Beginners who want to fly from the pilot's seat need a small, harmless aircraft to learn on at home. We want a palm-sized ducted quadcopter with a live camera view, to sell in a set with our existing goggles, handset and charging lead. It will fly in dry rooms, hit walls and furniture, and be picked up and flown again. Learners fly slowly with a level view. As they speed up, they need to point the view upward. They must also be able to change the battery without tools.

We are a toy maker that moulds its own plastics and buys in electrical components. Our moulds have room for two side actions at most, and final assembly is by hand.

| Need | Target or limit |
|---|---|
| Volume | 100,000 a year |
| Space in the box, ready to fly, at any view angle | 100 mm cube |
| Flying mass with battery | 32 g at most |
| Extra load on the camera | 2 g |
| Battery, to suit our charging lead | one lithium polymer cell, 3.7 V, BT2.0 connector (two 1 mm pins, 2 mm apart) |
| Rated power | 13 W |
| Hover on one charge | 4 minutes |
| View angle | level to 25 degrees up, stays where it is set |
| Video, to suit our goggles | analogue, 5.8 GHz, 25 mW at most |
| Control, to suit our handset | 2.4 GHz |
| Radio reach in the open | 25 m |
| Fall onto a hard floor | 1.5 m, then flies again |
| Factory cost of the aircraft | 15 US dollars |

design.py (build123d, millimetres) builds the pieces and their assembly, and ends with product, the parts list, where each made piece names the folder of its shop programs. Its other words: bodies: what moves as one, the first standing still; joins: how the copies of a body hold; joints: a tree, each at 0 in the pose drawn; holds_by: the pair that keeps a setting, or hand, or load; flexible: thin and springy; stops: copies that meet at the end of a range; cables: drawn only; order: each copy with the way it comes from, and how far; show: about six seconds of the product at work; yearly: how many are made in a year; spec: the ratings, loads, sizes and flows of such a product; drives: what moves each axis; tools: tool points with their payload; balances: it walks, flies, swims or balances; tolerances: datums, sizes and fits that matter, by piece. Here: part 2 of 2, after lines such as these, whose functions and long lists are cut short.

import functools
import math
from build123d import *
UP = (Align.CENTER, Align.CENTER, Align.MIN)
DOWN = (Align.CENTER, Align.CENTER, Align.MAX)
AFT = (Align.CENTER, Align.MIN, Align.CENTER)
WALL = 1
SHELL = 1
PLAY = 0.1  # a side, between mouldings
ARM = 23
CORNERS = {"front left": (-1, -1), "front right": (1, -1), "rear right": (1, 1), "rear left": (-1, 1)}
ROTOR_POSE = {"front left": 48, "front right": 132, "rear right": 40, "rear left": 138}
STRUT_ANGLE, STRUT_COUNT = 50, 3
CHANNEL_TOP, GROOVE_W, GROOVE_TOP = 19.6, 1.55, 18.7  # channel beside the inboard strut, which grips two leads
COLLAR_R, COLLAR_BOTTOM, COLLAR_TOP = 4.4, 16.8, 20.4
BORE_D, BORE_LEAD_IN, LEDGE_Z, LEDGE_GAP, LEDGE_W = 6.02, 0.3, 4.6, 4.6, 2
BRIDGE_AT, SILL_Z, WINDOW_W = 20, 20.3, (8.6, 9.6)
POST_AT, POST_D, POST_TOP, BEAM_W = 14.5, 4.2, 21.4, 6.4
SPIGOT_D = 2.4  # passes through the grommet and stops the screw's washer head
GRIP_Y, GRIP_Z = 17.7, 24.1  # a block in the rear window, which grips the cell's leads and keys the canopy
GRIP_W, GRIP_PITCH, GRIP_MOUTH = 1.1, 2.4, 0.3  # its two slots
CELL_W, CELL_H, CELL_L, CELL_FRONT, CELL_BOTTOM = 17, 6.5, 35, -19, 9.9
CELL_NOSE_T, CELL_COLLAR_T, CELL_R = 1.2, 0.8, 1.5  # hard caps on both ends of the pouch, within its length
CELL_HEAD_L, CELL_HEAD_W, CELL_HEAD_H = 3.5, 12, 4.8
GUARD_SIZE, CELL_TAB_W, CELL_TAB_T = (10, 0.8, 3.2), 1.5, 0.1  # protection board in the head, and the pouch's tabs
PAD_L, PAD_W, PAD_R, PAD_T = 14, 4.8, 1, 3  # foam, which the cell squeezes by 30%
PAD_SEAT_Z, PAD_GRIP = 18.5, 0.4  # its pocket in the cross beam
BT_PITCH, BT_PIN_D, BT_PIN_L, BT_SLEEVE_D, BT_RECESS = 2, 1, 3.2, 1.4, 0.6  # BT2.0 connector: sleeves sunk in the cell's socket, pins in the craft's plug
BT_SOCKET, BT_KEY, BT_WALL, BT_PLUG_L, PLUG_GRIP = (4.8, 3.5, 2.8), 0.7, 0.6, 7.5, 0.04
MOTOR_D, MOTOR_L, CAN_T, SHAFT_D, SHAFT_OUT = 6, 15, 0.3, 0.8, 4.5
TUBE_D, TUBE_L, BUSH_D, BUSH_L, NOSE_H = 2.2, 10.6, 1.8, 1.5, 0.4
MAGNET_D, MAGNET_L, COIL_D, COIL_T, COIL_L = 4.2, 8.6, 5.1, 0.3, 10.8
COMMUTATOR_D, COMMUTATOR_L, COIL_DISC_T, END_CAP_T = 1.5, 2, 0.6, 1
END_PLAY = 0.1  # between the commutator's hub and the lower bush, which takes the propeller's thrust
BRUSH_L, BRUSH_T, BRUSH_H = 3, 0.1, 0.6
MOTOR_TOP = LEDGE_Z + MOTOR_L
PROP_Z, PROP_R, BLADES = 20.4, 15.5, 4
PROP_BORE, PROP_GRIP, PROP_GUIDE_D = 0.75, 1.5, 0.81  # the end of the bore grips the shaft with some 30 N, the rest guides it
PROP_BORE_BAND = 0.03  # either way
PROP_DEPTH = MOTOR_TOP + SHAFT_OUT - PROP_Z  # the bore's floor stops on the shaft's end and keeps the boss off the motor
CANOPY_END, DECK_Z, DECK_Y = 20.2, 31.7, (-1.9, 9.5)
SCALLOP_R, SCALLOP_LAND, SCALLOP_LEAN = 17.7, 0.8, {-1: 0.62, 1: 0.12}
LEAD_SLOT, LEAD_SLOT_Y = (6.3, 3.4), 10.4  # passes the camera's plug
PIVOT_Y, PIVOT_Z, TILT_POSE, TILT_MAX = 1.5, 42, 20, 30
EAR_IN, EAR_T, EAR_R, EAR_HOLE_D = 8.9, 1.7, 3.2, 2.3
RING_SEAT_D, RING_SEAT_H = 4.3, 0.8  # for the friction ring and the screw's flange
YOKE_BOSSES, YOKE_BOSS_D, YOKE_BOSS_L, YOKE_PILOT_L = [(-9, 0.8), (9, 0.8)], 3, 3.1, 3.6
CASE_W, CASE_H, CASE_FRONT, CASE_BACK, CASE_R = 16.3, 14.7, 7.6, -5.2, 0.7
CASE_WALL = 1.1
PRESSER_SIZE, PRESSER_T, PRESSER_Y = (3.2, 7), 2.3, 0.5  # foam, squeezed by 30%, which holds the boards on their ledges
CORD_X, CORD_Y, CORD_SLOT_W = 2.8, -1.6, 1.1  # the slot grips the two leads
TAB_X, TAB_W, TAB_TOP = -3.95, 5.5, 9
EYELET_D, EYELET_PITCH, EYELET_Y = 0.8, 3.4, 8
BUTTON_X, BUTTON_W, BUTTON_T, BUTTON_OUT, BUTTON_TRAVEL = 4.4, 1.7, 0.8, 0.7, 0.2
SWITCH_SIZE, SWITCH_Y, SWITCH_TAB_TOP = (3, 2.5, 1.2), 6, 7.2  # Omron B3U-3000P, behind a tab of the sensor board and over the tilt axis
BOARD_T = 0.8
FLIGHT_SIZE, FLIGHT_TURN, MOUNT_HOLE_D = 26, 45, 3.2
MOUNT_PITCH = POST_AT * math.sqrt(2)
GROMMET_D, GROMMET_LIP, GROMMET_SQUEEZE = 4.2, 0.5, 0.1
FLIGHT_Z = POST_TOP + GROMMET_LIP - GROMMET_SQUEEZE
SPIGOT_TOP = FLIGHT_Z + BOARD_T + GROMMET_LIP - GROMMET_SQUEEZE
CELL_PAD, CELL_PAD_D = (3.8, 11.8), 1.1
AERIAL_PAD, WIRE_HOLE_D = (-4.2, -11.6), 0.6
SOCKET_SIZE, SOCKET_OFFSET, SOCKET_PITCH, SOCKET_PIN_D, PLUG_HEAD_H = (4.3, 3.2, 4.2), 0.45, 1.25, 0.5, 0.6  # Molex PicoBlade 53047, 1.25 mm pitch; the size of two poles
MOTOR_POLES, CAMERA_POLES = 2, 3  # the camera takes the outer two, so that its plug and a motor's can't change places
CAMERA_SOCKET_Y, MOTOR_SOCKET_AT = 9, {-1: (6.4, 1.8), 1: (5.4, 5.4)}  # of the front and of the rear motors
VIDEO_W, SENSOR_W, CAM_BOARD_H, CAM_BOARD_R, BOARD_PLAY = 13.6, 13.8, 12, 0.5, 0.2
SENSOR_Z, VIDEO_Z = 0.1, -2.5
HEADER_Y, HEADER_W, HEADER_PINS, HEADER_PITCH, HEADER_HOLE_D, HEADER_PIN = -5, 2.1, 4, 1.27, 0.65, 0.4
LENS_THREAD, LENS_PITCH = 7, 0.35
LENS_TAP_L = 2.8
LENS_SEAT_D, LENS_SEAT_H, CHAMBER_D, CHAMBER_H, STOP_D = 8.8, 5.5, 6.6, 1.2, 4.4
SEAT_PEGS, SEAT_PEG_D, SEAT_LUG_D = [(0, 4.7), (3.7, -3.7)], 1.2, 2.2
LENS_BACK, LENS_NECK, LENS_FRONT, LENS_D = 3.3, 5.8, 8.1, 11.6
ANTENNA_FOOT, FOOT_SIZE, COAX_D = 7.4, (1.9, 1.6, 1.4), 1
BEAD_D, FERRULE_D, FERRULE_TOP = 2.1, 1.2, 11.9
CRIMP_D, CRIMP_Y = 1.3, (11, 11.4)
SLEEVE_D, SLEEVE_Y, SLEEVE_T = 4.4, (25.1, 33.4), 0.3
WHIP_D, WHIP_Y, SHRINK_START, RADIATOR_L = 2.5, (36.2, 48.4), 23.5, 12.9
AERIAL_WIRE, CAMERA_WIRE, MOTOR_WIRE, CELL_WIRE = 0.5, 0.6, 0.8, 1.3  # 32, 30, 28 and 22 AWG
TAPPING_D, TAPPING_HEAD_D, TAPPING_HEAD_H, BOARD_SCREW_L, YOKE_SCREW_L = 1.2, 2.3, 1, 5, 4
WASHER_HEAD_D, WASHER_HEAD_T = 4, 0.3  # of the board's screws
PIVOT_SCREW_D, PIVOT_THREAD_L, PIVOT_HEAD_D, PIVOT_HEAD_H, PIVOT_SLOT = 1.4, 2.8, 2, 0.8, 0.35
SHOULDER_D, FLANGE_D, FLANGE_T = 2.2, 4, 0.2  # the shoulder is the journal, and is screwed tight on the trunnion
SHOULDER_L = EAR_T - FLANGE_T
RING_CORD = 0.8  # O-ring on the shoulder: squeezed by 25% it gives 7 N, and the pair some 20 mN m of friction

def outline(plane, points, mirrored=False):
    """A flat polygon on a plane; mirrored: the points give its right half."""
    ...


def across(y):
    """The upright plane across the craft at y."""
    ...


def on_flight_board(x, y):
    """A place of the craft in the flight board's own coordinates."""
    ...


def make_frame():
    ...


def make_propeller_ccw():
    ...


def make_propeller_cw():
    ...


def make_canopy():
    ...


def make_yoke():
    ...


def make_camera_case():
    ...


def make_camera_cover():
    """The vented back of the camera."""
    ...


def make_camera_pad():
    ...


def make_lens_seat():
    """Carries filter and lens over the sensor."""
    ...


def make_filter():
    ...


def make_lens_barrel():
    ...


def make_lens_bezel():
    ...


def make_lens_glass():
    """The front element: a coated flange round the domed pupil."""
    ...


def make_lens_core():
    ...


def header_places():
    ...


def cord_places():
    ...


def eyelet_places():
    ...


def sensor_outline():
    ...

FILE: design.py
def make_sensor_board():
    with BuildPart() as board:
        extrude(sensor_outline(), BOARD_T)
        with Locations(header_places()):
            Hole(HEADER_HOLE_D / 2)
        with Locations(SEAT_PEGS):
            Hole(SEAT_PEG_D / 2 + PLAY / 2)
    return board.part


def video_outline():
    with BuildSketch() as plan:
        Rectangle(VIDEO_W, CAM_BOARD_H)
        with Locations((TAB_X, 0)):
            Rectangle(TAB_W, TAB_TOP, align=(Align.CENTER, Align.MIN))
        fillet([v for v in plan.vertices() if v.Y < 0 or TAB_X < v.X and v.Y < TAB_TOP - 1], CAM_BOARD_R)
    return plan.sketch


def make_video_board():
    with BuildPart() as board:
        extrude(video_outline(), BOARD_T)
        with Locations(header_places()):
            Hole(HEADER_HOLE_D / 2)
        with Locations(cord_places()):
            Hole(WIRE_HOLE_D / 2)
        with Locations(eyelet_places()):
            Hole(EYELET_D / 2)
    return board.part


def make_header():
    gap = SENSOR_Z - VIDEO_Z - BOARD_T
    with BuildPart() as header:
        with Locations((0, HEADER_Y, 0)):
            Box(HEADER_PINS * HEADER_PITCH, HEADER_W, gap, align=UP)
        with Locations([(x, y, gap / 2) for x, y in header_places()]):
            Box(HEADER_PIN, HEADER_PIN, gap + 2 * BOARD_T + 0.6)
    return header.part


def make_switch_body():
    with BuildPart() as body:
        Box(*SWITCH_SIZE, align=DOWN)
        with Locations((0, SWITCH_SIZE[1] / 2, -SWITCH_SIZE[2] / 2)):
            Box(BUTTON_W + PLAY, 2 * (1 + BUTTON_TRAVEL), BUTTON_T + PLAY, mode=Mode.SUBTRACT)
    return body.part


def make_switch_plunger():
    start = SWITCH_SIZE[1] / 2 - 1
    with BuildPart() as plunger:
        with Locations((0, start, -SWITCH_SIZE[2] / 2)):
            Box(BUTTON_W, SWITCH_SIZE[1] / 2 + BUTTON_OUT - start, BUTTON_T, align=(Align.CENTER, Align.MIN, Align.CENTER))
        fillet(plunger.edges().group_by(Axis.Y)[-1], 0.15)
    return plunger.part


# ---------------------------------------------------------------- antenna, a sleeve dipole along z
def make_antenna_coax():
    with BuildPart() as coax:
        with Locations((0, 0, ANTENNA_FOOT)):
            Box(FOOT_SIZE[0], FOOT_SIZE[2], FOOT_SIZE[1], align=UP)
            Cylinder(COAX_D / 2, SLEEVE_Y[1] + RADIATOR_L - ANTENNA_FOOT, align=UP)
    return coax.part


def make_antenna_ferrule():
    start = ANTENNA_FOOT + FOOT_SIZE[1]
    with BuildPart() as ferrule:
        with Locations((0, 0, start + BEAD_D / 4)):
            Sphere(BEAD_D / 2)
        with Locations((0, 0, start)):
            Cylinder(FERRULE_D / 2, FERRULE_TOP - start, align=UP)
        with Locations((0, 0, CRIMP_Y[0])):
            Cylinder(CRIMP_D / 2, CRIMP_Y[1] - CRIMP_Y[0], align=UP)
        split(bisect_by=Plane.XY.offset(start))
        Cylinder(COAX_D / 2, WHIP_Y[1], align=UP, mode=Mode.SUBTRACT)
    return ferrule.part


def make_antenna_sleeve():
    """The brass lower half of the dipole."""
    with BuildPart() as sleeve:
        with Locations((0, 0, SLEEVE_Y[0])):
            Cylinder(SLEEVE_D / 2 - SLEEVE_T, SLEEVE_Y[1] - SLEEVE_Y[0], align=UP)
            Cylinder(SLEEVE_D / 2 - SLEEVE_T - 0.2, SLEEVE_Y[1] - SLEEVE_Y[0] - 0.3, align=UP, mode=Mode.SUBTRACT)
        Cylinder(COAX_D / 2, WHIP_Y[1], align=UP, mode=Mode.SUBTRACT)
    return sleeve.part


def make_antenna_cover():
    r, whip = SLEEVE_D / 2, WHIP_D / 2
    with BuildPart() as cover:
        with BuildSketch(Plane.XZ):
            with BuildLine():
                low = Polyline((0, SHRINK_START), (whip, SHRINK_START), (whip, SHRINK_START + 0.4), (r, SLEEVE_Y[0] - 0.1), (r, SLEEVE_Y[1] - 0.4))
                neck = Spline(low @ 1, (whip, WHIP_Y[0]), tangents=[(0, 1), (0, 1)])
                Polyline(neck @ 1, (whip, WHIP_Y[1]), (0, WHIP_Y[1]), low @ 0)
            make_face()
        revolve(axis=Axis.Z)
        fillet(cover.edges().group_by(Axis.Z)[-1], 0.3)
        with Locations((0, 0, SLEEVE_Y[0])):
            Cylinder(r - SLEEVE_T, SLEEVE_Y[1] - SLEEVE_Y[0], align=UP, mode=Mode.SUBTRACT)
        Cylinder(COAX_D / 2, SLEEVE_Y[1] + RADIATOR_L, align=UP, mode=Mode.SUBTRACT)
    return cover.part


# ---------------------------------------------------------------- motor, with the can's face at z = 0
def ring(outer, bore, top, length):
    with BuildPart() as part:
        with Locations((0, 0, top)):
            Cylinder(outer / 2, length, align=DOWN)
            Hole(bore / 2, length)
    return part.part


def make_motor_can():
    with BuildPart() as can:
        Cylinder(MOTOR_D / 2, MOTOR_L, align=DOWN)
        fillet(can.edges().group_by(Axis.Z)[-1], 0.4)
        with Locations((0, 0, -2 * CAN_T)):
            Cylinder(MOTOR_D / 2 - CAN_T, MOTOR_L, align=DOWN, mode=Mode.SUBTRACT)
        Hole(TUBE_D / 2)
        with PolarLocations(MOTOR_D * 0.3, 3, 90):
            Hole(0.35, CAN_T)
    return can.part


def make_motor_tube():
    return ring(TUBE_D, BUSH_D, NOSE_H, TUBE_L + NOSE_H)


def make_motor_bush():
    return ring(BUSH_D, SHAFT_D + 0.04, 0, BUSH_L)


def make_motor_magnet():
    return ring(MAGNET_D, TUBE_D, MAGNET_L - TUBE_L, MAGNET_L)


def make_motor_end_cap():
    with BuildPart() as cap:
        with Locations((0, 0, -MOTOR_L)):
            Cylinder(MOTOR_D / 2 - CAN_T, END_CAP_T, align=UP)
            # brush posts
            with PolarLocations(1.9, 2, 150):
                Cylinder(0.45, END_CAP_T + 1.3, align=UP)
    return cap.part


def make_motor_brush():
    with BuildPart() as brush:
        with Locations((-1.2, COMMUTATOR_D / 2, END_CAP_T + 0.4 - MOTOR_L)):
            Box(BRUSH_L - 0.8, BRUSH_T, BRUSH_H, align=(Align.MIN, Align.MIN, Align.MIN))
    return brush.part


def make_motor_shaft():
    with BuildPart() as shaft:
        with Locations((0, 0, SHAFT_OUT)):
            Cylinder(SHAFT_D / 2, SHAFT_OUT + MOTOR_L - END_CAP_T, align=DOWN)
        chamfer(shaft.edges().filter_by(GeomType.CIRCLE), 0.1)
    return shaft.part


def make_motor_commutator():
    foot = END_CAP_T + 0.2 - MOTOR_L
    with BuildPart() as commutator:
        with Locations((0, 0, foot)):
            Cylinder(COMMUTATOR_D / 2, -TUBE_L - END_PLAY - foot, align=UP)
            with Locations((0, 0, COMMUTATOR_L)):
                Cylinder(COIL_D / 2 - COIL_T, COIL_DISC_T, align=UP)
        Hole(SHAFT_D / 2, MOTOR_L)
    return commutator.part


def make_motor_coil():
    return ring(COIL_D, COIL_D - 2 * COIL_T, END_CAP_T + 0.2 + COMMUTATOR_L + COIL_L - MOTOR_L, COIL_L)


# ---------------------------------------------------------------- flight board and supply
def motor_socket(sx, sy):
    """Where a motor's socket stands on the flight board; its y points to the motor."""
    x, y = MOTOR_SOCKET_AT[sy]
    return Location((sx * x, sy * y, FLIGHT_Z + BOARD_T), math.degrees(math.atan2(-sx, sy)))


def camera_socket():
    return Pos(0, CAMERA_SOCKET_Y, FLIGHT_Z + BOARD_T)


def cell_pads():
    return [(side * CELL_PAD[0], CELL_PAD[1]) for side in (1, -1)]


def socket_pads(socket, poles=MOTOR_POLES):
    """The pins of a socket, from plus to minus."""
    return [tuple((socket * Pos((k - (poles - 1) / 2) * SOCKET_PITCH, 0)).position)[:2] for k in range(poles)]


def flight_outline():
    with BuildSketch() as plan:
        RectangleRounded(FLIGHT_SIZE, FLIGHT_SIZE, (FLIGHT_SIZE - MOUNT_PITCH) / 2)
    return plan.sketch


def make_flight_board():
    pins = socket_pads(camera_socket(), CAMERA_POLES) + [p for corner in CORNERS.values() for p in socket_pads(motor_socket(*corner))]
    with BuildPart() as board:
        extrude(flight_outline(), BOARD_T)
        with GridLocations(MOUNT_PITCH, MOUNT_PITCH, 2, 2):
            Hole(MOUNT_HOLE_D / 2)
        for places, d in (([AERIAL_PAD], WIRE_HOLE_D), (cell_pads(), CELL_PAD_D), (pins, SOCKET_PIN_D)):
            with Locations([on_flight_board(*p) for p in places]):
                Hole(d / 2)
    return board.part


def make_grommet():
    with BuildPart() as grommet:
        Cylinder(MOUNT_HOLE_D / 2, BOARD_T + 2 * GROMMET_LIP, align=UP)
        with Locations((0, 0, 0), (0, 0, BOARD_T + GROMMET_LIP)):
            Cylinder(GROMMET_D / 2, GROMMET_LIP, align=UP)
        Hole(SPIGOT_D / 2)
    return grommet.part


def socket_size(poles):
    w, d, h = SOCKET_SIZE
    return w + (poles - 2) * SOCKET_PITCH, d, h


def board_socket(poles):
    """An upright 1.25 mm socket, about the middle of its pins."""
    w, d, h = socket_size(poles)
    with BuildPart() as socket:
        with Locations((0, SOCKET_OFFSET)):
            Box(w, d, h, align=UP)
            with Locations((0, 0, 1)):
                Box(w - 0.8, d - 0.8, h, align=UP, mode=Mode.SUBTRACT)
                with Locations((0, d / 2, 0)):
                    Box(1, d, h, align=UP, mode=Mode.SUBTRACT)  # keyway
        with GridLocations(SOCKET_PITCH, 0, poles, 1):
            Cylinder(0.16, BOARD_T + 0.6, align=DOWN)
    return socket.part


def crimp_plug(poles):
    w, d, h = socket_size(poles)
    with BuildPart() as plug:
        with Locations((0, SOCKET_OFFSET, 1)):
            Box(w - 0.8 + PLUG_GRIP, d - 0.8, h - 1, align=UP)
            with Locations((0, d / 4, 0)):
                Box(0.9, d / 2, h - 1, align=UP)  # key
        with Locations((0, SOCKET_OFFSET, h)):
            Box(w, d - 0.8, PLUG_HEAD_H, align=UP)
    return plug.part


def make_camera_socket():
    return board_socket(CAMERA_POLES)


def make_camera_plug():
    return crimp_plug(CAMERA_POLES)


def make_motor_socket():
    return board_socket(MOTOR_POLES)


def make_motor_plug():
    return crimp_plug(MOTOR_POLES)


def cell_length(start, end):
    """A length of the cell's section; the cell lies along y from its nose, with its axis at z = 0."""
    with BuildPart() as part:
        with BuildSketch(across(end)):
            RectangleRounded(CELL_W, CELL_H, CELL_R)
        extrude(amount=end - start)
    return part.part


def make_cell_nose():
    """The hard cap that meets the frame's stops, and spreads a crash over the end of the pouch."""
    with BuildPart() as nose:
        add(cell_length(0, CELL_NOSE_T))
        fillet(nose.faces().sort_by(Axis.Y)[0].edges(), 0.6)
    return nose.part


def make_cell_pouch():
    """With its two tabs."""
    end = CELL_L - CELL_COLLAR_T
    with BuildPart() as pouch:
        add(cell_length(CELL_NOSE_T, end))
        with Locations((0, end)), GridLocations(GUARD_SIZE[0] - 2 * CELL_TAB_W, 0, 2, 1):
            Box(CELL_TAB_W, CELL_COLLAR_T, CELL_TAB_T, align=AFT)
    return pouch.part


def make_cell_guard():
    """The protection circuit, between the pouch's tabs and the socket's sleeves."""
    with BuildPart() as guard:
        with Locations((0, CELL_L)):
            Box(*GUARD_SIZE, align=AFT)
    return guard.part


def bt_section(width):
    """The section of the BT2.0 socket, which two bevels key."""
    h = BT_SOCKET[2] / 2
    return outline(across(CELL_L + CELL_HEAD_L), [(width / 2, -h), (width / 2, h - BT_KEY), (width / 2 - BT_KEY, h)], True)


def make_cell_head():
    """The cell's end cap: a collar for the detents, the room of the protection circuit, and the socket."""
    with BuildPart() as head:
        with BuildSketch(across(CELL_L + CELL_HEAD_L)):
            RectangleRounded(CELL_HEAD_W, CELL_HEAD_H, 1)
        extrude(amount=CELL_HEAD_L)
        add(cell_length(CELL_L - CELL_COLLAR_T, CELL_L))
        extrude(bt_section(BT_SOCKET[0]), BT_SOCKET[1], dir=(0, 1, 0))
        with Locations((0, CELL_L - CELL_COLLAR_T)):
            Box(GUARD_SIZE[0], CELL_COLLAR_T + GUARD_SIZE[1], GUARD_SIZE[2], align=AFT, mode=Mode.SUBTRACT)
        with Locations(across(CELL_L + CELL_HEAD_L + BT_SOCKET[1]).rotated((0, 0, 180))), GridLocations(BT_PITCH, 0, 2, 1):
            Hole(BT_SLEEVE_D / 2, CELL_HEAD_L + BT_SOCKET[1])
    return head.part


def make_cell_contact():
    """A sleeve of the socket, along z from the protection board."""
    length = CELL_HEAD_L + BT_SOCKET[1] - GUARD_SIZE[1] - BT_RECESS
    with BuildPart() as contact:
        Cylinder(BT_SLEEVE_D / 2, length, align=UP)
        with Locations((0, 0, length)):
            Hole(BT_PIN_D / 2, BT_PIN_L)
    return contact.part


def make_cell_plug():
    """The shroud on the craft's leads."""
    w, depth, h = BT_SOCKET
    end = CELL_L + CELL_HEAD_L + BT_PLUG_L
    with BuildPart() as plug:
        with BuildSketch(across(end)):
            RectangleRounded(w + 2 * BT_WALL, h + 2 * BT_WALL, BT_WALL)
        extrude(amount=BT_PLUG_L)
        with Locations((0, end - 2 * BT_WALL)):
            Box(w + 4 * BT_WALL, 2 * BT_WALL, h, align=AFT)  # grip
        extrude(bt_section(w - PLUG_GRIP), depth, dir=(0, 1, 0), mode=Mode.SUBTRACT)
        with Locations(across(end).rotated((0, 0, 180))), GridLocations(BT_PITCH, 0, 2, 1):
            Hole(BT_SLEEVE_D / 2, BT_PLUG_L)
    return plug.part


def make_cell_plug_pin():
    """A pin of the plug, with its solder cup along z from the shroud's floor."""
    with BuildPart() as pin:
        Cylinder(BT_SLEEVE_D / 2, BT_PIN_L, align=UP)
        Cylinder(BT_PIN_D / 2, BT_PIN_L, align=DOWN)
        chamfer(pin.edges().group_by(Axis.Z)[0], 0.2)
    return pin.part


def make_cell_pad():
    with BuildPart() as pad:
        with BuildSketch():
            RectangleRounded(PAD_L, PAD_W, PAD_R)
        extrude(amount=PAD_T)
    return pad.part


def tapping_screw(length):
    with BuildPart() as screw:
        Cylinder(TAPPING_HEAD_D / 2, TAPPING_HEAD_H, align=UP)
        fillet(screw.edges().group_by(Axis.Z)[-1], 0.4)
        with Locations((0, 0, TAPPING_HEAD_H)), PolarLocations(0, 2, angular_range=180):
            Box(1.3, 0.3, 1, mode=Mode.SUBTRACT)
        Cylinder(TAPPING_D / 2, length - 1, align=DOWN)
        with Locations((0, 0, -length)):
            Cone(0.1, TAPPING_D / 2, 1, align=UP)
    return screw.part


def make_board_screw():
    with BuildPart() as screw:
        add(tapping_screw(BOARD_SCREW_L))
        Cylinder(WASHER_HEAD_D / 2, WASHER_HEAD_T, align=UP)
    return screw.part


def make_yoke_screw():
    return tapping_screw(YOKE_SCREW_L)


def make_pivot_screw():
    with BuildPart() as screw:
        Cylinder(PIVOT_HEAD_D / 2, PIVOT_HEAD_H, align=UP)
        fillet(screw.edges().group_by(Axis.Z)[-1], 0.25)
        with Locations((0, 0, PIVOT_HEAD_H)):
            Box(PIVOT_SLOT, 2 * PIVOT_HEAD_D, PIVOT_HEAD_H, mode=Mode.SUBTRACT)
        Cylinder(FLANGE_D / 2, FLANGE_T, align=DOWN)
        Cylinder(SHOULDER_D / 2, FLANGE_T + SHOULDER_L, align=DOWN)
        Cylinder(PIVOT_SCREW_D / 2, FLANGE_T + SHOULDER_L + PIVOT_THREAD_L, align=DOWN)
        chamfer(screw.edges().group_by(Axis.Z)[0], 0.3)
    return screw.part


def make_friction_ring():
    with BuildPart() as o_ring:
        Torus((SHOULDER_D + RING_CORD) / 2, RING_CORD / 2)
    return o_ring.part


# ---------------------------------------------------------------- places
CAMERA = Location((0, PIVOT_Y, PIVOT_Z), (90 - TILT_POSE, 0, 0))
OPTICS = CAMERA * Pos(0, 0, SENSOR_Z + BOARD_T)
ANTENNA = CAMERA * Location((TAB_X, 0, VIDEO_Z + BOARD_T + FOOT_SIZE[2] / 2), (-90, 0, 0))
SWITCH = CAMERA * Pos(BUTTON_X, SWITCH_Y, SENSOR_Z)
MOTORS = [Pos(sx * ARM, sy * ARM, MOTOR_TOP) for sx, sy in CORNERS.values()]
PROPS = {name: Location((sx * ARM, sy * ARM, PROP_Z), ROTOR_POSE[name]) for name, (sx, sy) in CORNERS.items()}
GROMMETS = [Rot(0, 0, turn) * Pos(POST_AT, 0, FLIGHT_Z - GROMMET_LIP) for turn in range(0, 360, 90)]
BOARD_SCREWS = [Rot(0, 0, turn) * Pos(POST_AT, 0, SPIGOT_TOP) for turn in range(0, 360, 90)]
PIVOTS = [CAMERA * Location((side * (EAR_IN + EAR_T), 0, 0), (0, side * 90, 90)) for side in (-1, 1)]
YOKE_SCREWS = [Location((x, y + PIVOT_Y, DECK_Z - YOKE_BOSS_L - SHELL), (180, 0, 0)) for x, y in YOKE_BOSSES]
MOTOR_SOCKETS = [motor_socket(*corner) for corner in CORNERS.values()]
PLUG_TOP = FLIGHT_Z + BOARD_T + SOCKET_SIZE[2] + PLUG_HEAD_H
CELL = Pos(0, CELL_FRONT, CELL_BOTTOM + CELL_H / 2)
CELL_POLES = [CELL * Location((side * BT_PITCH / 2, CELL_L, 0), (-90, 0, 0)) for side in (1, -1)]


# ---------------------------------------------------------------- cable ways
def motor_lead(sx, sy, pole):
    """From the end cap round the foot, up the leg, along the channel, up between duct and flight board, and in a bow into its plug."""
    def spot(u, v, z, way):
        at, to = (Vector(*p).rotate(Axis.Z, STRUT_ANGLE) for p in ((u, v, z), way))
        return ["frame", [sx * (ARM - at.X), sy * (ARM - at.Y), at.Z], [-sx * to.X, -sy * to.Y, to.Z]]
    side = (2 * pole - 1) * sx * sy
    lane, run, bend = (WALL + GROOVE_W + side * GROOVE_W / 2) / 2, GROOVE_TOP - 0.45, 3.1 * MOTOR_WIRE
    climb, clear, rise, apart = MOTOR_D / 2 + 0.5, COLLAR_R + 0.5, SCALLOP_R + SHELL + 0.5, side * 0.5
    riser, pin = spot(rise, lane, FLIGHT_Z + 2.5, (0, 0, 1)), Vector(*socket_pads(motor_socket(sx, sy))[pole], PLUG_TOP)
    inward = (pin - Vector(*riser[1][:2], PLUG_TOP)).normalized()
    return [spot(climb - 2 * bend, apart, LEDGE_Z, (0, 0, -1)), spot(climb - bend, apart, LEDGE_Z - bend, (1, 0, 0)), spot(climb, apart, LEDGE_Z, (0, 0, 1)),
            spot(climb, apart, 10, (0, 0, 1)), spot(clear, lane, run - bend, (0, 0, 1)), spot(clear + bend, lane, run, (1, 0, 0)),
            spot(rise - bend, lane, run, (1, 0, 0)), spot(rise, lane, run + bend, (0, 0, 1)), riser,
            ["frame", list(pin - inward * bend + Vector(0, 0, bend)), list(inward)], ["frame", list(pin), [0, 0, -1]]]


def cell_lead(side):
    """From the flight board past the rear screw, through its slot in the frame's grip, and round to its pin in the plug."""
    plug_end, plug_z = CELL_FRONT + CELL_L + CELL_HEAD_L + BT_PLUG_L, CELL_BOTTOM + CELL_H / 2
    slot, pole, loop = side * GRIP_PITCH / 2, side * BT_PITCH / 2, (GRIP_Z - plug_z) / 2
    return [["frame", [side * CELL_PAD[0], CELL_PAD[1], FLIGHT_Z + BOARD_T], [-side * 0.35, 1, 0.85]],
            *[["frame", [slot, y, GRIP_Z], [0, 1, 0]] for y in (GRIP_Y, BRIDGE_AT, plug_end)],
            ["frame", [pole, plug_end + loop, plug_z + loop], [0, 0, -1]],
            *[["frame", [pole, y, plug_z], [0, -1, 0]] for y in (plug_end, plug_end - BT_PLUG_L + BT_SOCKET[1] + BT_PIN_L)]]


def camera_lead(pole):
    """From the video board through the cover, in a slack bow through the canopy, and round a loop that lets the canopy lift, into the plug."""
    back = list((CAMERA * Pos(0, 0, -1)).position - CAMERA.position)
    lane, (x, y) = (1 - 2 * pole) * CAMERA_WIRE / 2, socket_pads(camera_socket(), CAMERA_POLES)[pole * (CAMERA_POLES - 1)]
    loop, level, bend = 2.3 + lane, PLUG_TOP + 0.6, 3.3 * CAMERA_WIRE
    starts = [(*cord_places()[pole], VIDEO_Z), (CORD_X + lane, CORD_Y, CASE_BACK + CASE_WALL / 2)]
    return [*[["camera", list((CAMERA * Pos(p)).position), back] for p in starts],
            ["frame", [1.9 + lane, 12.4, 34.4], [-0.1, 0, -1]], ["frame", [1.7 + lane, LEAD_SLOT_Y + 0.3, DECK_Z - SHELL / 2], [0, -0.9, -1]],
            ["frame", [loop, 3, level], [0, -1, 0]], ["frame", [loop, -5, level], [0, -1, 0]],
            ["frame", [0, -5 - loop, level], [-1, 0, 0]], ["frame", [-loop, -5, level], [0, 1, 0]],
            ["frame", [x, y - bend, PLUG_TOP + bend], [0, 1, 0]], ["frame", [x, y, PLUG_TOP], [0, 0, -1]]]


AERIAL = [["frame", [*AERIAL_PAD, FLIGHT_Z + BOARD_T], [0, 0, 1]], ["frame", [-5.8, -9.4, 25.3], [-0.7, 1, 0]], ["frame", [-11.2, 0, 24.8], [0, 1, 0]], ["frame", [-6.5, 10, 24.8], [0.9, 1, 0]]]

if __name__ == "__main__":
    can, tube, bush, magnet = make_motor_can(), make_motor_tube(), make_motor_bush(), make_motor_magnet()
    end_cap, brush, shaft = make_motor_end_cap(), make_motor_brush(), make_motor_shaft()
    commutator, coil = make_motor_commutator(), make_motor_coil()
    ccw, cw, grommet = make_propeller_ccw(), make_propeller_cw(), make_grommet()
    board_screw, yoke_screw, contact = make_board_screw(), make_yoke_screw(), make_cell_contact()
    pivot_screw, friction_ring = make_pivot_screw(), make_friction_ring()
    socket, plug, pin = make_motor_socket(), make_motor_plug(), make_cell_plug_pin()
    assembly = Compound(children=[
        Location() * make_frame(),  # Frame-1
        *[m * can for m in MOTORS],  # Motor can
        *[m * tube for m in MOTORS],  # Motor bearing tube
        *[m * Pos(0, 0, z) * bush for m in MOTORS for z in (NOSE_H, BUSH_L - TUBE_L)],  # Motor bush
        *[m * magnet for m in MOTORS],  # Motor magnet
        *[m * end_cap for m in MOTORS],  # Motor end cap
        *[m * Rot(0, 0, turn) * brush for m in MOTORS for turn in (0, 180)],  # Motor brush
        *[m * shaft for m in MOTORS],  # Motor shaft
        *[m * commutator for m in MOTORS],  # Motor commutator
        *[m * coil for m in MOTORS],  # Motor coil
        *[PROPS[name] * ccw for name in ("front left", "rear right")],  # Propeller CCW
        *[PROPS[name] * cw for name in ("front right", "rear left")],  # Propeller CW
        Location((0, 0, FLIGHT_Z), FLIGHT_TURN) * make_flight_board(),  # Flight board-1
        *[p * grommet for p in GROMMETS],  # Grommet
        *[p * board_screw for p in BOARD_SCREWS],  # Board screw
        *[p * socket for p in MOTOR_SOCKETS],  # Motor socket
        *[p * plug for p in MOTOR_SOCKETS],  # Motor plug
        camera_socket() * make_camera_socket(),  # Camera socket-1
        camera_socket() * make_camera_plug(),  # Camera plug-1
        Pos(0, 0, PAD_SEAT_Z - PAD_T) * make_cell_pad(),  # Cell pad-1
        CELL * make_cell_pouch(),  # Cell pouch-1
        CELL * make_cell_nose(),  # Cell nose-1
        CELL * make_cell_head(),  # Cell head-1
        CELL * make_cell_guard(),  # Cell guard-1
        *[p * Pos(0, 0, GUARD_SIZE[1]) * contact for p in CELL_POLES],  # Cell contact
        CELL * make_cell_plug(),  # Cell plug-1
        *[p * Pos(0, 0, CELL_HEAD_L + BT_SOCKET[1]) * pin for p in CELL_POLES],  # Cell plug pin
        Location() * make_canopy(),  # Canopy-1
        Pos(0, PIVOT_Y, DECK_Z) * make_yoke(),  # Yoke-1
        *[p * yoke_screw for p in YOKE_SCREWS],  # Yoke screw
        CAMERA * make_camera_case(),  # Camera case-1
        CAMERA * make_camera_cover(),  # Camera cover-1
        CAMERA * Pos(0, PRESSER_Y, CASE_BACK + CASE_WALL) * make_camera_pad(),  # Camera pad-1
        *[p * pivot_screw for p in PIVOTS],  # Pivot screw
        *[p * Pos(0, 0, -(RING_SEAT_H + FLANGE_T) / 2) * friction_ring for p in PIVOTS],  # Friction ring
        CAMERA * Pos(0, 0, SENSOR_Z) * make_sensor_board(),  # Sensor board-1
        CAMERA * Pos(0, 0, VIDEO_Z) * make_video_board(),  # Video board-1
        CAMERA * Pos(0, 0, VIDEO_Z + BOARD_T) * make_header(),  # Header-1
        SWITCH * make_switch_body(),  # Channel switch-1
        SWITCH * make_switch_plunger(),  # Channel button-1
        OPTICS * make_lens_seat(),  # Lens seat-1
        OPTICS * Pos(0, 0, CHAMBER_H + WALL) * make_filter(),  # Filter-1
        OPTICS * make_lens_barrel(),  # Lens barrel-1
        OPTICS * make_lens_bezel(),  # Lens bezel-1
        OPTICS * make_lens_glass(),  # Lens glass-1
        OPTICS * make_lens_core(),  # Lens core-1
        ANTENNA * make_antenna_coax(),  # Antenna coax-1
        ANTENNA * make_antenna_ferrule(),  # Antenna ferrule-1
        ANTENNA * make_antenna_sleeve(),  # Antenna sleeve-1
        ANTENNA * make_antenna_cover(),  # Antenna cover-1
    ])

MOTOR = "coreless motor 6 x 15, shaft 0.8, 3.7 V, 50000 rpm, 0.8 A"
LENS = "wide-angle lens M7 x 0.35, 120 degrees"
DIPOLE = "sleeve dipole antenna 5.8 GHz, on coax"
LIPO = "lithium polymer pouch cell 651733 in hard end caps, 3.7 V, 220 mAh, 45C, 10 A, with protection circuit and BT2.0 socket"
BT_PLUG = "BT2.0 plug, 2 poles, 1 mm gilded pins, 9 A"
TACT = "tactile switch B3U-3000P, 3 x 2.5 x 1.2, side push, surface mount, 1.6 N"
SOCKET = "board socket, {} poles, 1.25 mm pitch, upright, 2 A"
PLUG = "crimp plug, {} poles, 1.25 mm pitch, 2 A"
BLACK = "#1c1c1e plastic"
ROTORS = {name: k for k, name in enumerate(CORNERS, 1)}
PROPELLERS = {"front left": "Propeller CCW-1", "front right": "Propeller CW-1", "rear right": "Propeller CCW-2", "rear left": "Propeller CW-2"}
LEAD_COLOURS = {1: ("white pvc", "black pvc"), -1: ("red pvc", "blue pvc")}  # by the sense of rotation
LENS_PARTS = ["Lens barrel-1", "Lens bezel-1", "Lens glass-1", "Lens core-1"]
ANTENNA_PARTS = ["Antenna coax-1", "Antenna ferrule-1", "Antenna sleeve-1", "Antenna cover-1"]
CELL_PARTS = ["Cell pouch-1", "Cell nose-1", "Cell head-1", "Cell guard-1", "Cell contact-1", "Cell contact-2"]
SIGHT = list((CAMERA * Pos(0, 0, 1)).position - CAMERA.position)
CAMERA_UP = list((CAMERA * Pos(0, 1, 0)).position - CAMERA.position)
BEHIND = [-v for v in SIGHT]
ABOVE, BELOW, TAIL = [0, 0, 1], [0, 0, -1], [0, 1, 0]


def rotor_parts(k):
    return [f"Motor shaft-{k}", f"Motor commutator-{k}", f"Motor coil-{k}"]


def motor_parts(k):
    pairs = [f"Motor {part}-{2 * k - n}" for part in ("bush", "brush") for n in (1, 0)]
    return [f"Motor {part}-{k}" for part in ("can", "bearing tube", "magnet", "end cap")] + pairs + rotor_parts(k)


def spin(turns, **others):
    return {**{f"{name} rotor": sx * sy * 360 * turns for name, (sx, sy) in CORNERS.items()}, **others}


product = {
    "name": "Mini FPV ducted quadcopter",
    "yearly": 100000,
    "pieces": {
        "Frame": {"folder": "frame", "material": "PP", "finish": BLACK},
        "Propeller CCW": {"folder": "propeller_ccw", "material": "PA6", "finish": "#323234 plastic"},
        "Propeller CW": {"folder": "propeller_cw", "material": "PA6", "finish": "#323234 plastic"},
        "Canopy": {"folder": "canopy", "material": "ABS", "finish": "#262628 plastic"},
        "Yoke": {"folder": "yoke", "material": "ABS", "finish": "#262628 plastic"},
        "Camera case": {"folder": "camera_case", "material": "ABS", "finish": "#323234 plastic"},
        "Camera cover": {"folder": "camera_cover", "material": "ABS", "finish": "#323234 plastic"},
        "Lens seat": {"folder": "lens_seat", "material": "ABS", "finish": BLACK,
                      "threads": [{"male": False, "d": LENS_THREAD, "pitch": LENS_PITCH, "from": [0, 0, LENS_SEAT_H], "to": [0, 0, LENS_SEAT_H - LENS_TAP_L]}]},
        "Flight board": {"folder": "flight_board", "material": "FR4", "finish": "black"},
        "Sensor board": {"folder": "sensor_board", "material": "FR4", "finish": "green"},
        "Video board": {"folder": "video_board", "material": "FR4", "finish": "#e0a020"},
        "Cell pad": {"folder": "cell_pad", "material": "foam", "finish": "black foam"},
        "Camera pad": {"folder": "camera_pad", "material": "foam", "finish": "black foam"},
        "Motor can": {"bought": MOTOR, "material": "steel, nickel plated", "finish": "nickel", "grams": 0.69},
        "Motor bearing tube": {"bought": MOTOR, "material": "steel", "finish": "steel", "grams": 0.11},
        "Motor bush": {"bought": MOTOR, "material": "sintered bronze", "finish": "bronze", "grams": 0.02},

        "Motor magnet": {"bought": MOTOR, "material": "neodymium alloy", "finish": "nickel", "grams": 0.6},
        "Motor end cap": {"bought": MOTOR, "material": "PA6", "finish": "white plastic", "grams": 0.03},
        "Motor brush": {"bought": MOTOR, "material": "silver alloy", "finish": "silver", "grams": 0.001},
        "Motor shaft": {"bought": MOTOR, "material": "hardened stainless steel", "finish": "steel", "grams": 0.07},
        "Motor commutator": {"bought": MOTOR, "material": "copper segments in plastic", "finish": "brass", "grams": 0.03},
        "Motor coil": {"bought": MOTOR, "material": "copper", "finish": "copper", "grams": 0.23},
        "Grommet": {"bought": "silicone grommet for a 3.2 mm hole, 3.2 x 2.4, 0.8 mm panel", "material": "silicone", "finish": "black rubber", "grams": 0.014},
        "Board screw": {"bought": "washer-head tapping screw 1.2 x 5, washer 4, cross recess", "material": "steel", "finish": "blackened steel", "grams": 0.09,
                        "threads": [{"male": True, "d": TAPPING_D, "pitch": -0.54, "from": [0, 0, 0], "to": [0, 0, -BOARD_SCREW_L]}]},
        "Yoke screw": {"bought": "TAPPING 1.2x4", "finish": "blackened steel"},
        "Pivot screw": {"bought": "thread-forming shoulder screw M1.4 x 2.8, shoulder 2.2 x 1.5, slotted washer head 4", "material": "steel", "finish": "blackened steel", "grams": 0.11,
                        "threads": [{"male": True, "d": PIVOT_SCREW_D, "pitch": -0.3, "from": [0, 0, -EAR_T], "to": [0, 0, -EAR_T - PIVOT_THREAD_L]}]},
        "Friction ring": {"bought": "ORING 2.2x0.8", "material": "rubber EPDM", "finish": "black rubber"},
        "Motor socket": {"bought": SOCKET.format(MOTOR_POLES), "material": "PA6", "finish": "white plastic", "grams": 0.05},
        "Motor plug": {"bought": PLUG.format(MOTOR_POLES), "material": "PA6", "finish": "white plastic", "grams": 0.04},
        "Camera socket": {"bought": SOCKET.format(CAMERA_POLES), "material": "PA6", "finish": "white plastic", "grams": 0.05},
        "Camera plug": {"bought": PLUG.format(CAMERA_POLES), "material": "PA6", "finish": "white plastic", "grams": 0.04},
        "Cell pouch": {"bought": LIPO, "material": "foil pouch, lithium polymer", "finish": "#cfcfd1 paint", "grams": 5.6},
        "Cell nose": {"bought": LIPO, "material": "PA6", "finish": "#cfcfd1 plastic", "grams": 0.14},
        "Cell head": {"bought": LIPO, "material": "PA6", "finish": "white plastic", "grams": 0.3},
        "Cell guard": {"bought": LIPO, "material": "FR4", "finish": "green", "grams": 0.07},
        "Cell contact": {"bought": LIPO, "material": "brass", "finish": "gold", "grams": 0.05},
        "Cell plug": {"bought": BT_PLUG, "material": "PA6", "finish": "white plastic", "grams": 0.14},
        "Cell plug pin": {"bought": BT_PLUG, "material": "brass", "finish": "gold", "grams": 0.06},
        "Header": {"bought": "board stacking header 1x4, 1.27 mm pitch, body 1.8 high", "material": "brass pins in PA6", "finish": BLACK, "grams": 0.05},
        "Channel switch": {"bought": TACT, "material": "steel and plastic", "finish": "steel", "grams": 0.03},
        "Channel button": {"bought": TACT, "material": "PA6", "finish": "#4a4a4c plastic", "grams": 0.005},
        "Filter": {"bought": "infrared cut filter, glass, 6 x 0.3", "material": "glass", "finish": "clear", "grams": 0.02},
        "Lens barrel": {"bought": LENS, "material": "PC", "finish": "#0c0c0d plastic", "grams": 0.32,
                        "threads": [{"male": True, "d": LENS_THREAD, "pitch": LENS_PITCH, "from": [0, 0, LENS_NECK], "to": [0, 0, LENS_BACK]}]},
        "Lens bezel": {"bought": LENS, "material": "aluminium", "finish": "aluminium", "grams": 0.02},
        "Lens glass": {"bought": LENS, "material": "glass", "finish": "#1c2c42 plastic", "grams": 0.14},
        "Lens core": {"bought": LENS, "material": "glass", "finish": "clear", "grams": 0.1},
        "Antenna coax": {"bought": DIPOLE, "material": "coaxial cable", "finish": "#2a2a2a plastic", "grams": 0.12, "flexible": True},
        "Antenna ferrule": {"bought": DIPOLE, "material": "tinned copper", "finish": "tin", "grams": 0.02},
        "Antenna sleeve": {"bought": DIPOLE, "material": "brass", "finish": "brass", "grams": 0.18},
        "Antenna cover": {"bought": DIPOLE, "material": "polyolefin heat-shrink", "finish": "#3c3c3e plastic", "grams": 0.12},
    },
    "bodies": {
        "frame": ["Frame-1"],
        **{f"{name} rotor": [PROPELLERS[name], *rotor_parts(k)] for name, k in ROTORS.items()},
        "camera": ["Camera case-1", "Camera cover-1", "Camera pad-1", "Pivot screw-1", "Pivot screw-2", "Friction ring-1", "Friction ring-2", "Sensor board-1", "Video board-1",
                   "Header-1", "Channel switch-1", "Lens seat-1", "Filter-1", *LENS_PARTS, *ANTENNA_PARTS],
        "button": ["Channel button-1"],
    },
    "joins": [
        *[[f"Motor can-{k}", "Frame-1", "press"] for k in ROTORS.values()],
        *[[PROPELLERS[name], f"Motor shaft-{k}", "press"] for name, k in ROTORS.items()],
        *[[f"Motor socket-{k}", "Flight board-1", "solder"] for k in ROTORS.values()],
        *[[f"Motor plug-{k}", f"Motor socket-{k}", "press"] for k in ROTORS.values()],
        ["Camera socket-1", "Flight board-1", "solder"], ["Camera plug-1", "Camera socket-1", "press"],
        ["Cell pad-1", "Frame-1", "press"],  # it has a self-adhesive back as well
        ["Cell pouch-1", "Frame-1", "snap"], ["Cell head-1", "Frame-1", "snap"],  # the cell rides over the tongues, which spring up behind its collar
        ["Cell plug-1", "Cell head-1", "press"],
        ["Cell head-1", "Cell pouch-1", "glue"], ["Cell nose-1", "Cell pouch-1", "glue"],
        ["Canopy-1", "Frame-1", "snap"], ["Camera cover-1", "Camera case-1", "snap"],
        ["Pivot screw-1", "Camera case-1", "glue"], ["Pivot screw-2", "Camera case-1", "glue"],  # thread lock for plastics, against the rings' drag
        ["Header-1", "Sensor board-1", "solder"], ["Header-1", "Video board-1", "solder"],
        ["Sensor board-1", "Camera case-1", "press"], ["Camera pad-1", "Camera cover-1", "glue"],  # the pad's self-adhesive back
        ["Channel switch-1", "Sensor board-1", "solder"], ["Antenna coax-1", "Video board-1", "solder"],
        ["Antenna coax-1", "Camera case-1", "glue"],  # a bead of silicone, which relieves the solder
        ["Lens seat-1", "Sensor board-1", "glue"], ["Filter-1", "Lens seat-1", "glue"],
        ["Lens barrel-1", "Lens seat-1", "glue"],  # locks the thread at focus
        ["Lens glass-1", "Lens barrel-1", "glue"], ["Lens bezel-1", "Lens barrel-1", "glue"],
    ],
    "joints": [
        *[{"name": f"{name} rotor", "type": "hinge", "on": "frame", "moves": f"{name} rotor", "at": [sx * ARM, sy * ARM, MOTOR_TOP], "axis": ABOVE} for name, (sx, sy) in CORNERS.items()],
        {"name": "camera tilt", "type": "hinge", "on": "frame", "moves": "camera", "at": [0, PIVOT_Y, PIVOT_Z], "axis": [-1, 0, 0],
         "range": [-TILT_POSE, TILT_MAX - TILT_POSE], "holds_by": ["Friction ring-1", "Yoke-1"]},  # the screws' shoulders set the rings' squeeze
        {"name": "channel button", "type": "slide", "on": "camera", "moves": "button", "at": list(SWITCH.position), "axis": CAMERA_UP, "range": [-BUTTON_TRAVEL, 0],
         "holds_by": ["Channel button-1", "Channel switch-1"]},  # it keeps no setting: the switch's dome pushes it back
    ],
    "stops": [
        {"joint": "camera tilt", "at": -TILT_POSE, "between": ["Camera case-1", "Yoke-1"]},
        {"joint": "camera tilt", "at": TILT_MAX - TILT_POSE, "between": ["Camera case-1", "Yoke-1"]},
    ],
    # Direct drive, 0.7 mN m an ampere and 0.9 ohm: about 0.4 A in hover, 0.8 to 1 A at full throttle, 1.7 A (peak) while speeding up, 4 A at stall.
    "drives": [{"joint": f"{name} rotor", "by": [f"Motor can-{k}", f"Motor shaft-{k}"], "rated": 0.0004, "peak": 0.0012, "speed": 240000, "brake": False} for name, k in ROTORS.items()],
    "tools": [{"on": "Camera case-1", "at": list((OPTICS * Pos(0, 0, LENS_FRONT)).position), "payload_kg": 0.002}],
    "balances": True,
    "tolerances": {name: {"features": [{"at": [PROP_BORE / 2, 0, PROP_DEPTH - PROP_GRIP / 2], "size": [-PROP_BORE_BAND, PROP_BORE_BAND]}]} for name in ("Propeller CCW", "Propeller CW")},
    # VBAT: the cell, 3.7 V, 10 A; by its BT2.0 plug (9 A) and two 22 AWG leads to J1 of the flight board. It gives 1.9 A in hover, 4.5 A at full throttle,
    #   and 7.2 A with all four motors at their peak. Pulling the plug is the hard stop.
    #   Motors: Q1 to Q4 (CSD16301Q2, 5 A), each with flyback diode, gate pull-down and a 25 milliohm shunt that the controller reads;
    #   by sockets J2 to J5 and each motor's own 28 AWG leads and plug (2 A).
    # VCAM: U5, a buck-boost converter, 3.3 V and 0.5 A from any VBAT over 2.4 V, which the controller switches; by the outer pins of the three-pole socket J6 and the camera lead to the video board.
    #   +3V3, video board: VCAM through a choke, 0.25 A, for transmitter, channel controller and lamps, and by the header for image sensor and channel button.
    # +3V3, flight board: U4 from VBAT, 30 mA, for controller, inertial sensor, receiver (with its wire aerial) and lamps; they work down to 2.4 V.
    # The rotors have no brakes or encoders. The firmware holds each motor to its peak current, stops all on a blocked rotor, a lost link or a low cell,
    #   and turns the camera off after a minute at rest, when no air cools it
    "cables": [
        *[{"d": MOTOR_WIRE, "finish": LEAD_COLOURS[sx * sy][pole], "through": motor_lead(sx, sy, pole)} for sx, sy in CORNERS.values() for pole in (0, 1)],
        *[{"d": CELL_WIRE, "finish": colour, "through": cell_lead(side)} for side, colour in ((1, "red pvc"), (-1, "black pvc"))],
        *[{"d": CAMERA_WIRE, "finish": colour, "through": camera_lead(pole)} for pole, colour in enumerate(("red pvc", "black pvc"))],
        {"d": AERIAL_WIRE, "finish": "black pvc", "through": AERIAL},
    ],
    "order": [
        {"put": ["Frame-1"]},
        *[{"put": motor_parts(k), "from": ABOVE, "travel": 25} for k in ROTORS.values()],
        {"put": ["Cell pad-1"], "from": BELOW, "travel": 20},
        {"group": "flight board", "steps": [
            {"put": ["Flight board-1"]},
            {"put": ["Camera socket-1", *(f"Motor socket-{k}" for k in ROTORS.values())], "from": ABOVE, "travel": 5},
            {"put": [f"Grommet-{k}" for k in range(1, 5)], "from": ABOVE, "travel": 5}]},
        {"put": ["@flight board"], "from": ABOVE, "travel": 15},
        {"put": [f"Board screw-{k}" for k in range(1, 5)], "from": ABOVE, "travel": 10},
        {"put": [f"Motor plug-{k}" for k in ROTORS.values()], "from": ABOVE, "travel": 6},  # on the motors' leads; the cell's leads are then pressed into their grip
        {"group": "sensor", "steps": [
            {"put": ["Sensor board-1"]},
            {"put": ["Channel switch-1", "Channel button-1"], "from": BEHIND, "travel": 5}]},
        {"group": "camera boards", "steps": [
            {"put": ["Video board-1"]},
            {"put": ["Header-1"], "from": SIGHT, "travel": 5},
            {"put": ANTENNA_PARTS, "from": SIGHT, "travel": 8},
            {"put": ["@sensor"], "from": SIGHT, "travel": 8},
            {"put": ["Lens seat-1"], "from": SIGHT, "travel": 8},
            {"put": ["Filter-1"], "from": SIGHT, "travel": 8},
            {"put": LENS_PARTS, "from": SIGHT, "travel": 8}]},
        {"group": "cover", "steps": [
            {"put": ["Camera cover-1"]},
            {"put": ["Camera pad-1"], "from": SIGHT, "travel": 5}]},
        {"group": "camera", "steps": [
            {"put": ["Camera case-1"]},
            {"put": ["@camera boards"], "from": BEHIND, "travel": 20},
            {"put": ["@cover"], "from": BEHIND, "travel": 8}]},
        *[{"group": f"{name} pivot", "steps": [
            {"put": [f"Pivot screw-{k}"]},
            {"put": [f"Friction ring-{k}"], "from": [way, 0, 0], "travel": 6}]} for name, k, way in (("left", 1, 1), ("right", 2, -1))],
        {"group": "top", "steps": [
            {"put": ["Canopy-1"]},
            {"put": ["Yoke-1"], "from": ABOVE, "travel": 8},
            {"put": ["Yoke screw-1", "Yoke screw-2"], "from": BELOW, "travel": 15},
            {"put": ["@camera"], "from": ABOVE, "travel": 20},
            {"put": ["@left pivot"], "from": [-1, 0, 0], "travel": 8},
            {"put": ["@right pivot"], "from": [1, 0, 0], "travel": 8}]},
        {"put": ["Camera plug-1"], "from": ABOVE, "travel": 8},  # on the camera's lead, with the top held over the frame
        {"put": ["@top"], "from": ABOVE, "travel": 20},
        {"put": list(PROPELLERS.values()), "from": ABOVE, "travel": 12},
        {"put": CELL_PARTS, "from": TAIL, "travel": 62},
        {"put": ["Cell plug-1", "Cell plug pin-1", "Cell plug pin-2"], "from": TAIL, "travel": 10},
    ],
    "show": [
        {"move": {"camera tilt": -TILT_POSE}, "seconds": 0.8},
        {"move": {"camera tilt": TILT_MAX - TILT_POSE}, "seconds": 0.8},
        {"move": {"channel button": -BUTTON_TRAVEL}, "seconds": 0.2},
        {"move": {"channel button": 0}, "seconds": 0.2},
        {"light": True, "seconds": 0.2},
        {"move": spin(1, **{"camera tilt": 0}), "seconds": 1.2},
        {"move": spin(9), "seconds": 3, "steady": True},
    ],
    "spec": {"size": [82, 82, 87], "grams": 27.5, "volts": 3.7, "watts": 13},
}
